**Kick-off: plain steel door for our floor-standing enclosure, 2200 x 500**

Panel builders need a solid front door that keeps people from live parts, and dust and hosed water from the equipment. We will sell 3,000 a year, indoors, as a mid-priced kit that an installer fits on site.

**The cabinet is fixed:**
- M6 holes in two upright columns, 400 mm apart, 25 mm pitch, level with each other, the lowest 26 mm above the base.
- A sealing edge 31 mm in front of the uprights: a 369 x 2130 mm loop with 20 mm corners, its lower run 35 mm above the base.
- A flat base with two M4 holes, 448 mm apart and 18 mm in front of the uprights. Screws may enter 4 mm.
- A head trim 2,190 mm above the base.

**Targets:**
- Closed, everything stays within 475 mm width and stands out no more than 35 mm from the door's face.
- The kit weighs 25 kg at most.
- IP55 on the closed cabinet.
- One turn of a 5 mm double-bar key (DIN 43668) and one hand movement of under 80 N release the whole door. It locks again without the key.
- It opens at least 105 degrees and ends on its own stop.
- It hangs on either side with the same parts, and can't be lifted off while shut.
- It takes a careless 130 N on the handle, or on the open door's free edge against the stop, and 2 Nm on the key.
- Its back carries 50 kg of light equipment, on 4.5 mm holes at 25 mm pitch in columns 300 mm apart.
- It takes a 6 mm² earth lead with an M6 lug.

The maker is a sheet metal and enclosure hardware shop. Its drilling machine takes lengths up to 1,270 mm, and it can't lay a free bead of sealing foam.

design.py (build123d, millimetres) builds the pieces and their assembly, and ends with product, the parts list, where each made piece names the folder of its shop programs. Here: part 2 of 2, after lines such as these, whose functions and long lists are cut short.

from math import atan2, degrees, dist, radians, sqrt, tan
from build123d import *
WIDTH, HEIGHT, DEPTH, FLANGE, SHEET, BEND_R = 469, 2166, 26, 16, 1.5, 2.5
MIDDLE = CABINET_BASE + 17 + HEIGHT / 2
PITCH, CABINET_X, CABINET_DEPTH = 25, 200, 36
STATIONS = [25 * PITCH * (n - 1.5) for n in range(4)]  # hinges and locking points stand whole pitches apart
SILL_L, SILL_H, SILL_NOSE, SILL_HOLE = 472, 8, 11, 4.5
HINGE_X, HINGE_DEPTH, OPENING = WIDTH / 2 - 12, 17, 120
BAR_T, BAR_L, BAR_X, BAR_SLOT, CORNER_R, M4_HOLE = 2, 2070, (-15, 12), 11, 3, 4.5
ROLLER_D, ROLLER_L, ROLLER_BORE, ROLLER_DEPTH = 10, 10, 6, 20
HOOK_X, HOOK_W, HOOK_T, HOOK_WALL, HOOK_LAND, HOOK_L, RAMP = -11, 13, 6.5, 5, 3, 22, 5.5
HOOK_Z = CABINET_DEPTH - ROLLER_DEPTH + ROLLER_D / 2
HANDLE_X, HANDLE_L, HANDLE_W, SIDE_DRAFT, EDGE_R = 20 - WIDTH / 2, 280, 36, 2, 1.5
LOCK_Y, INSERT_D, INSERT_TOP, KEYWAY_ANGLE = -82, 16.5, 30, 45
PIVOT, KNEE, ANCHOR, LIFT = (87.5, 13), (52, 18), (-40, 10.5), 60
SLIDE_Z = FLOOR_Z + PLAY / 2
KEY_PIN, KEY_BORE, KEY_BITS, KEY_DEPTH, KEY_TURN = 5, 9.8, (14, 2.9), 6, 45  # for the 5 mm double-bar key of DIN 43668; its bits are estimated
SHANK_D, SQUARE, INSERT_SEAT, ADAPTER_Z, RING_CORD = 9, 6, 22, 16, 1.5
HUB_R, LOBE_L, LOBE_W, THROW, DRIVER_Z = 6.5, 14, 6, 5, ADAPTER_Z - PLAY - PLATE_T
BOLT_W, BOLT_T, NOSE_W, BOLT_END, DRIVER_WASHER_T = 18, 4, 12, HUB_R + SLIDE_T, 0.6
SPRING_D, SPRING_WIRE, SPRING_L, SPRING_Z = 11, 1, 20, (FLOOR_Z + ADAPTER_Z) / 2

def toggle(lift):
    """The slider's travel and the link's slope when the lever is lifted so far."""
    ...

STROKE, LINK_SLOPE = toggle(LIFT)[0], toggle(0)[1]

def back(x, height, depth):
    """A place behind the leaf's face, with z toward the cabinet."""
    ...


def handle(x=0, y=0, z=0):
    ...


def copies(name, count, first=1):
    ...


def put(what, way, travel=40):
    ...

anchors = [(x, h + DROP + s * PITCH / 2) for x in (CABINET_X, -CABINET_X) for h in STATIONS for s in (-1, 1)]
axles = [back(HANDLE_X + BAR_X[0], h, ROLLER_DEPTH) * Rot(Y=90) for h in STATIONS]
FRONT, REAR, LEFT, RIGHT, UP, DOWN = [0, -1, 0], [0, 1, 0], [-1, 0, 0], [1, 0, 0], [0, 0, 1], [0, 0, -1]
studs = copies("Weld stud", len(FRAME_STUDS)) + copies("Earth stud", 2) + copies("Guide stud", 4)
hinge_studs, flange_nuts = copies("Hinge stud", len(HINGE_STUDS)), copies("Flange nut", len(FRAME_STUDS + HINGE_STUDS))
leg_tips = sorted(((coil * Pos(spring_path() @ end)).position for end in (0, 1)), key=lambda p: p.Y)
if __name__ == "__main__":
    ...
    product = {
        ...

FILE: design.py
        "joints": [
            {"name": "swing", "type": "hinge", "on": "cabinet", "moves": "door", "at": back(HINGE_X, STATIONS[0], HINGE_DEPTH).position,
             "axis": UP, "range": [0, OPENING], "after": {"key": KEY_TURN, "lift": LIFT}, "holds_by": "hand"},
            {"name": "key", "type": "hinge", "on": "door", "moves": "insert", "at": handle(0, LOCK_Y, ADAPTER_Z).position,
             "axis": FRONT, "range": [0, KEY_TURN], "holds_by": "hand"},
            {"name": "latch", "type": "slide", "on": "door", "moves": "bolt", "at": handle(0, LOCK_Y, SLIDE_Z).position,
             "axis": UP, "range": [0, THROW]},
            {"name": "stroke", "type": "slide", "on": "door", "moves": "bar", "at": handle(0, *PIVOT).position,
             "axis": DOWN, "range": [0, STROKE], "after": {"key": KEY_TURN}},
            {"name": "lift", "type": "hinge", "on": "bar", "moves": "lever", "at": handle(0, *PIVOT).position,
             "axis": LEFT, "range": [0, LIFT], "after": {"key": KEY_TURN}, "holds_by": ["Latch bolt-1", "Lever pin-3"]},
            {"name": "toggle", "type": "hinge", "on": "door", "moves": "link", "at": handle(0, *ANCHOR).position,
             "axis": RIGHT, "range": [0, toggle(LIFT)[1] - LINK_SLOPE], "after": {"key": KEY_TURN}},
            *[{"name": name, "type": "hinge", "on": "bar", "moves": name, "at": (place * Pos(Z=BAR_T + ROLLER_L / 2)).position, "axis": RIGHT}
              for name, place in zip(copies("roller", 4), axles)],
        ],
        "loops": [{"between": ["link", "lever"], "at": handle(0, *KNEE).position, "axis": RIGHT}],
        "followers": [{"joint": "latch", "between": ["Latch bolt-1", "Driver-1", "Lever pin-3"], "toward": -1}],
        "stops": [
            {"joint": "swing", "at": OPENING, "between": ["Hinge fork-1", "Hinge arm-1"]},
            *[{"joint": "key", "at": end, "between": ["Driver-1", "Lock adapter-1"]} for end in (0, KEY_TURN)],
            # At 0 the lever is home first, and the slider still has its overtravel in hand
            *[{"joint": "stroke", "at": end, "between": ["Slider-1", "Housing-1"]} for end in (0, STROKE)],
            # The driver sets both ends of the bolt's travel, and the housing's posts stand just beyond them
            *[{"joint": "latch", "at": end, "between": ["Latch bolt-1", "Housing-1"]} for end in (0, THROW)],
            {"joint": "lift", "at": 0, "between": ["Lever-1", "Housing-1"]},
        ],
        "springs": [
            {"copy": "Lever spring-1", "from": ["bar", leg_tips[1]], "to": ["lever", leg_tips[0]]},
            {"copy": "Bolt spring-1", "from": ["door", handle(0, LOCK_Y + BOLT_END + SPRING_L, SPRING_Z).position],
             "to": ["bolt", handle(0, LOCK_Y + BOLT_END, SPRING_Z).position]},
        ],
        "order": [
            {"group": "lock", "steps": [
                {"put": ["Lock adapter-1"]}, put("O-ring-1", FRONT), put("Lock insert-1", FRONT),
                put("Driver-1", REAR), put("Driver washer-1", REAR), put("Driver screw-1", REAR)]},
            {"group": "handle", "steps": [
                {"put": ["Housing-1"]}, put("Latch bolt-1", FRONT), put("Bolt spring-1", FRONT), put("@lock", FRONT),
                put(copies("Small screw", 4, first=2), FRONT), put("Cap-1", FRONT), put("Small screw-1", REAR),
                put("Slider-1", FRONT), put(copies("Link", 2), FRONT), put("Link pin-1", RIGHT), put("Lever spring-1", FRONT),
                put("Lever-1", FRONT), put(copies("Lever pin", 3), RIGHT), put("Housing seal-1", REAR)]},
            {"group": "bar", "steps": [
                {"put": ["Locking bar-1"]}, put(copies("Roller", 4), RIGHT), put(copies("Roller rivet", 4), RIGHT)]},
            {"group": "frame", "steps": [
                {"put": ["Cross rail-1"]}, put(copies("Upright", 2), UP), put("Cross rail-2", UP),
                put(copies("Upright", 2, first=3), UP), put("Cross rail-3", UP)]},
            {"group": "door", "steps": [
                {"put": ["Leaf-1"]}, put(copies("Hinge plate", 4), REAR), put(studs + hinge_studs, REAR), put("Gasket-1", REAR),
                put("@frame", REAR), put(copies("Hinge fork", 4), REAR), put(flange_nuts, REAR),
                put(copies("Washer", 2), REAR), put(copies("Nut", 2), REAR),
                put("@handle", FRONT), put(copies("Housing screw", 3), REAR),
                put(copies("Guide sleeve", 4), REAR), put(copies("Guide bush", 6), REAR), put("@bar", REAR),
                put(copies("Guide bush", 4, first=7), REAR), put(copies("Guide washer", 4), REAR), put(copies("Lock nut", 4), REAR),
                put(copies("Bar washer", 2), REAR), put(copies("Bar screw", 2), REAR)]},
            {"put": copies("Hinge arm", 4) + copies("Catch", 4) + ["Sill strip-1"]}, put(copies("Sill spacer", 2), REAR),
            put(copies("Washer", len(anchors), first=3), FRONT), put(copies("Cabinet screw", len(anchors)), FRONT),
            put(copies("Sill screw", 2), UP),
            # The rollers are slid behind the hooks and the forks swung onto the arms; once pinned, the door is opened for the set screws.
            {"put": ["@door"], "turn": {"at": back(HANDLE_X, 0, HINGE_DEPTH).position, "axis": UP, "angle": -2.5},
             "path": [[-HOOK_W, 0, 0], [0, -80, 0]]},
            put(copies("Hinge pin", 4), UP, 60), {"put": copies("Set screw", 4), "path": [[-35, 0, 0], [0, 40, 0]]},
        ],
        "show": [
            {"move": {"key": KEY_TURN}, "seconds": 0.6}, {"move": {"lift": LIFT}, "seconds": 1.2}, {"move": {"key": 0}, "seconds": 0.3},
            {"move": {"swing": OPENING}, "seconds": 1.8}, {"move": {"swing": 0}, "seconds": 1.4}, {"move": {"lift": 0}, "seconds": 1},
        ],
        "carries": [{"on": copies("Upright", 4), "newtons": 600}],
        "spec": {
            # Voltage and IP number are those of the closed cabinet; the handle lies outside the gasket and isn't tight
            "size": [SILL_L, None, MIDDLE + HEIGHT / 2], "grams": 20800, "ip": 55, "volts": 1000, "hz": 50, "watts_lost": 0,
            "swap": {"pull": FRONT, "grip": "Lever-1", "release": "lift", "live": False, "tools": True},
            "mates": [["Earth stud-1", "stud M6"], ["Earth stud-2", "stud M6"],
                      *[[name, "holes 25"] for name in copies("Hinge arm", 4) + copies("Catch", 4) + ["Upright-1", "Cross rail-1"]]],
            "work": [{"drive": "lift", "by": "hand", "out": "stroke", "travel": 28, "newtons": 280}],
            "loads": [{"joint": "lift", "newtons": 150}, {"joint": "swing", "newtons": 150}, {"joint": "key", "newton_metres": 2.5},
                      {"on": "Catch-1", "newtons": 200, "way": FRONT, "at": back(HANDLE_X + HOOK_X + 4, STATIONS[0], CABINET_DEPTH - HOOK_Z).position}],
        },
    }
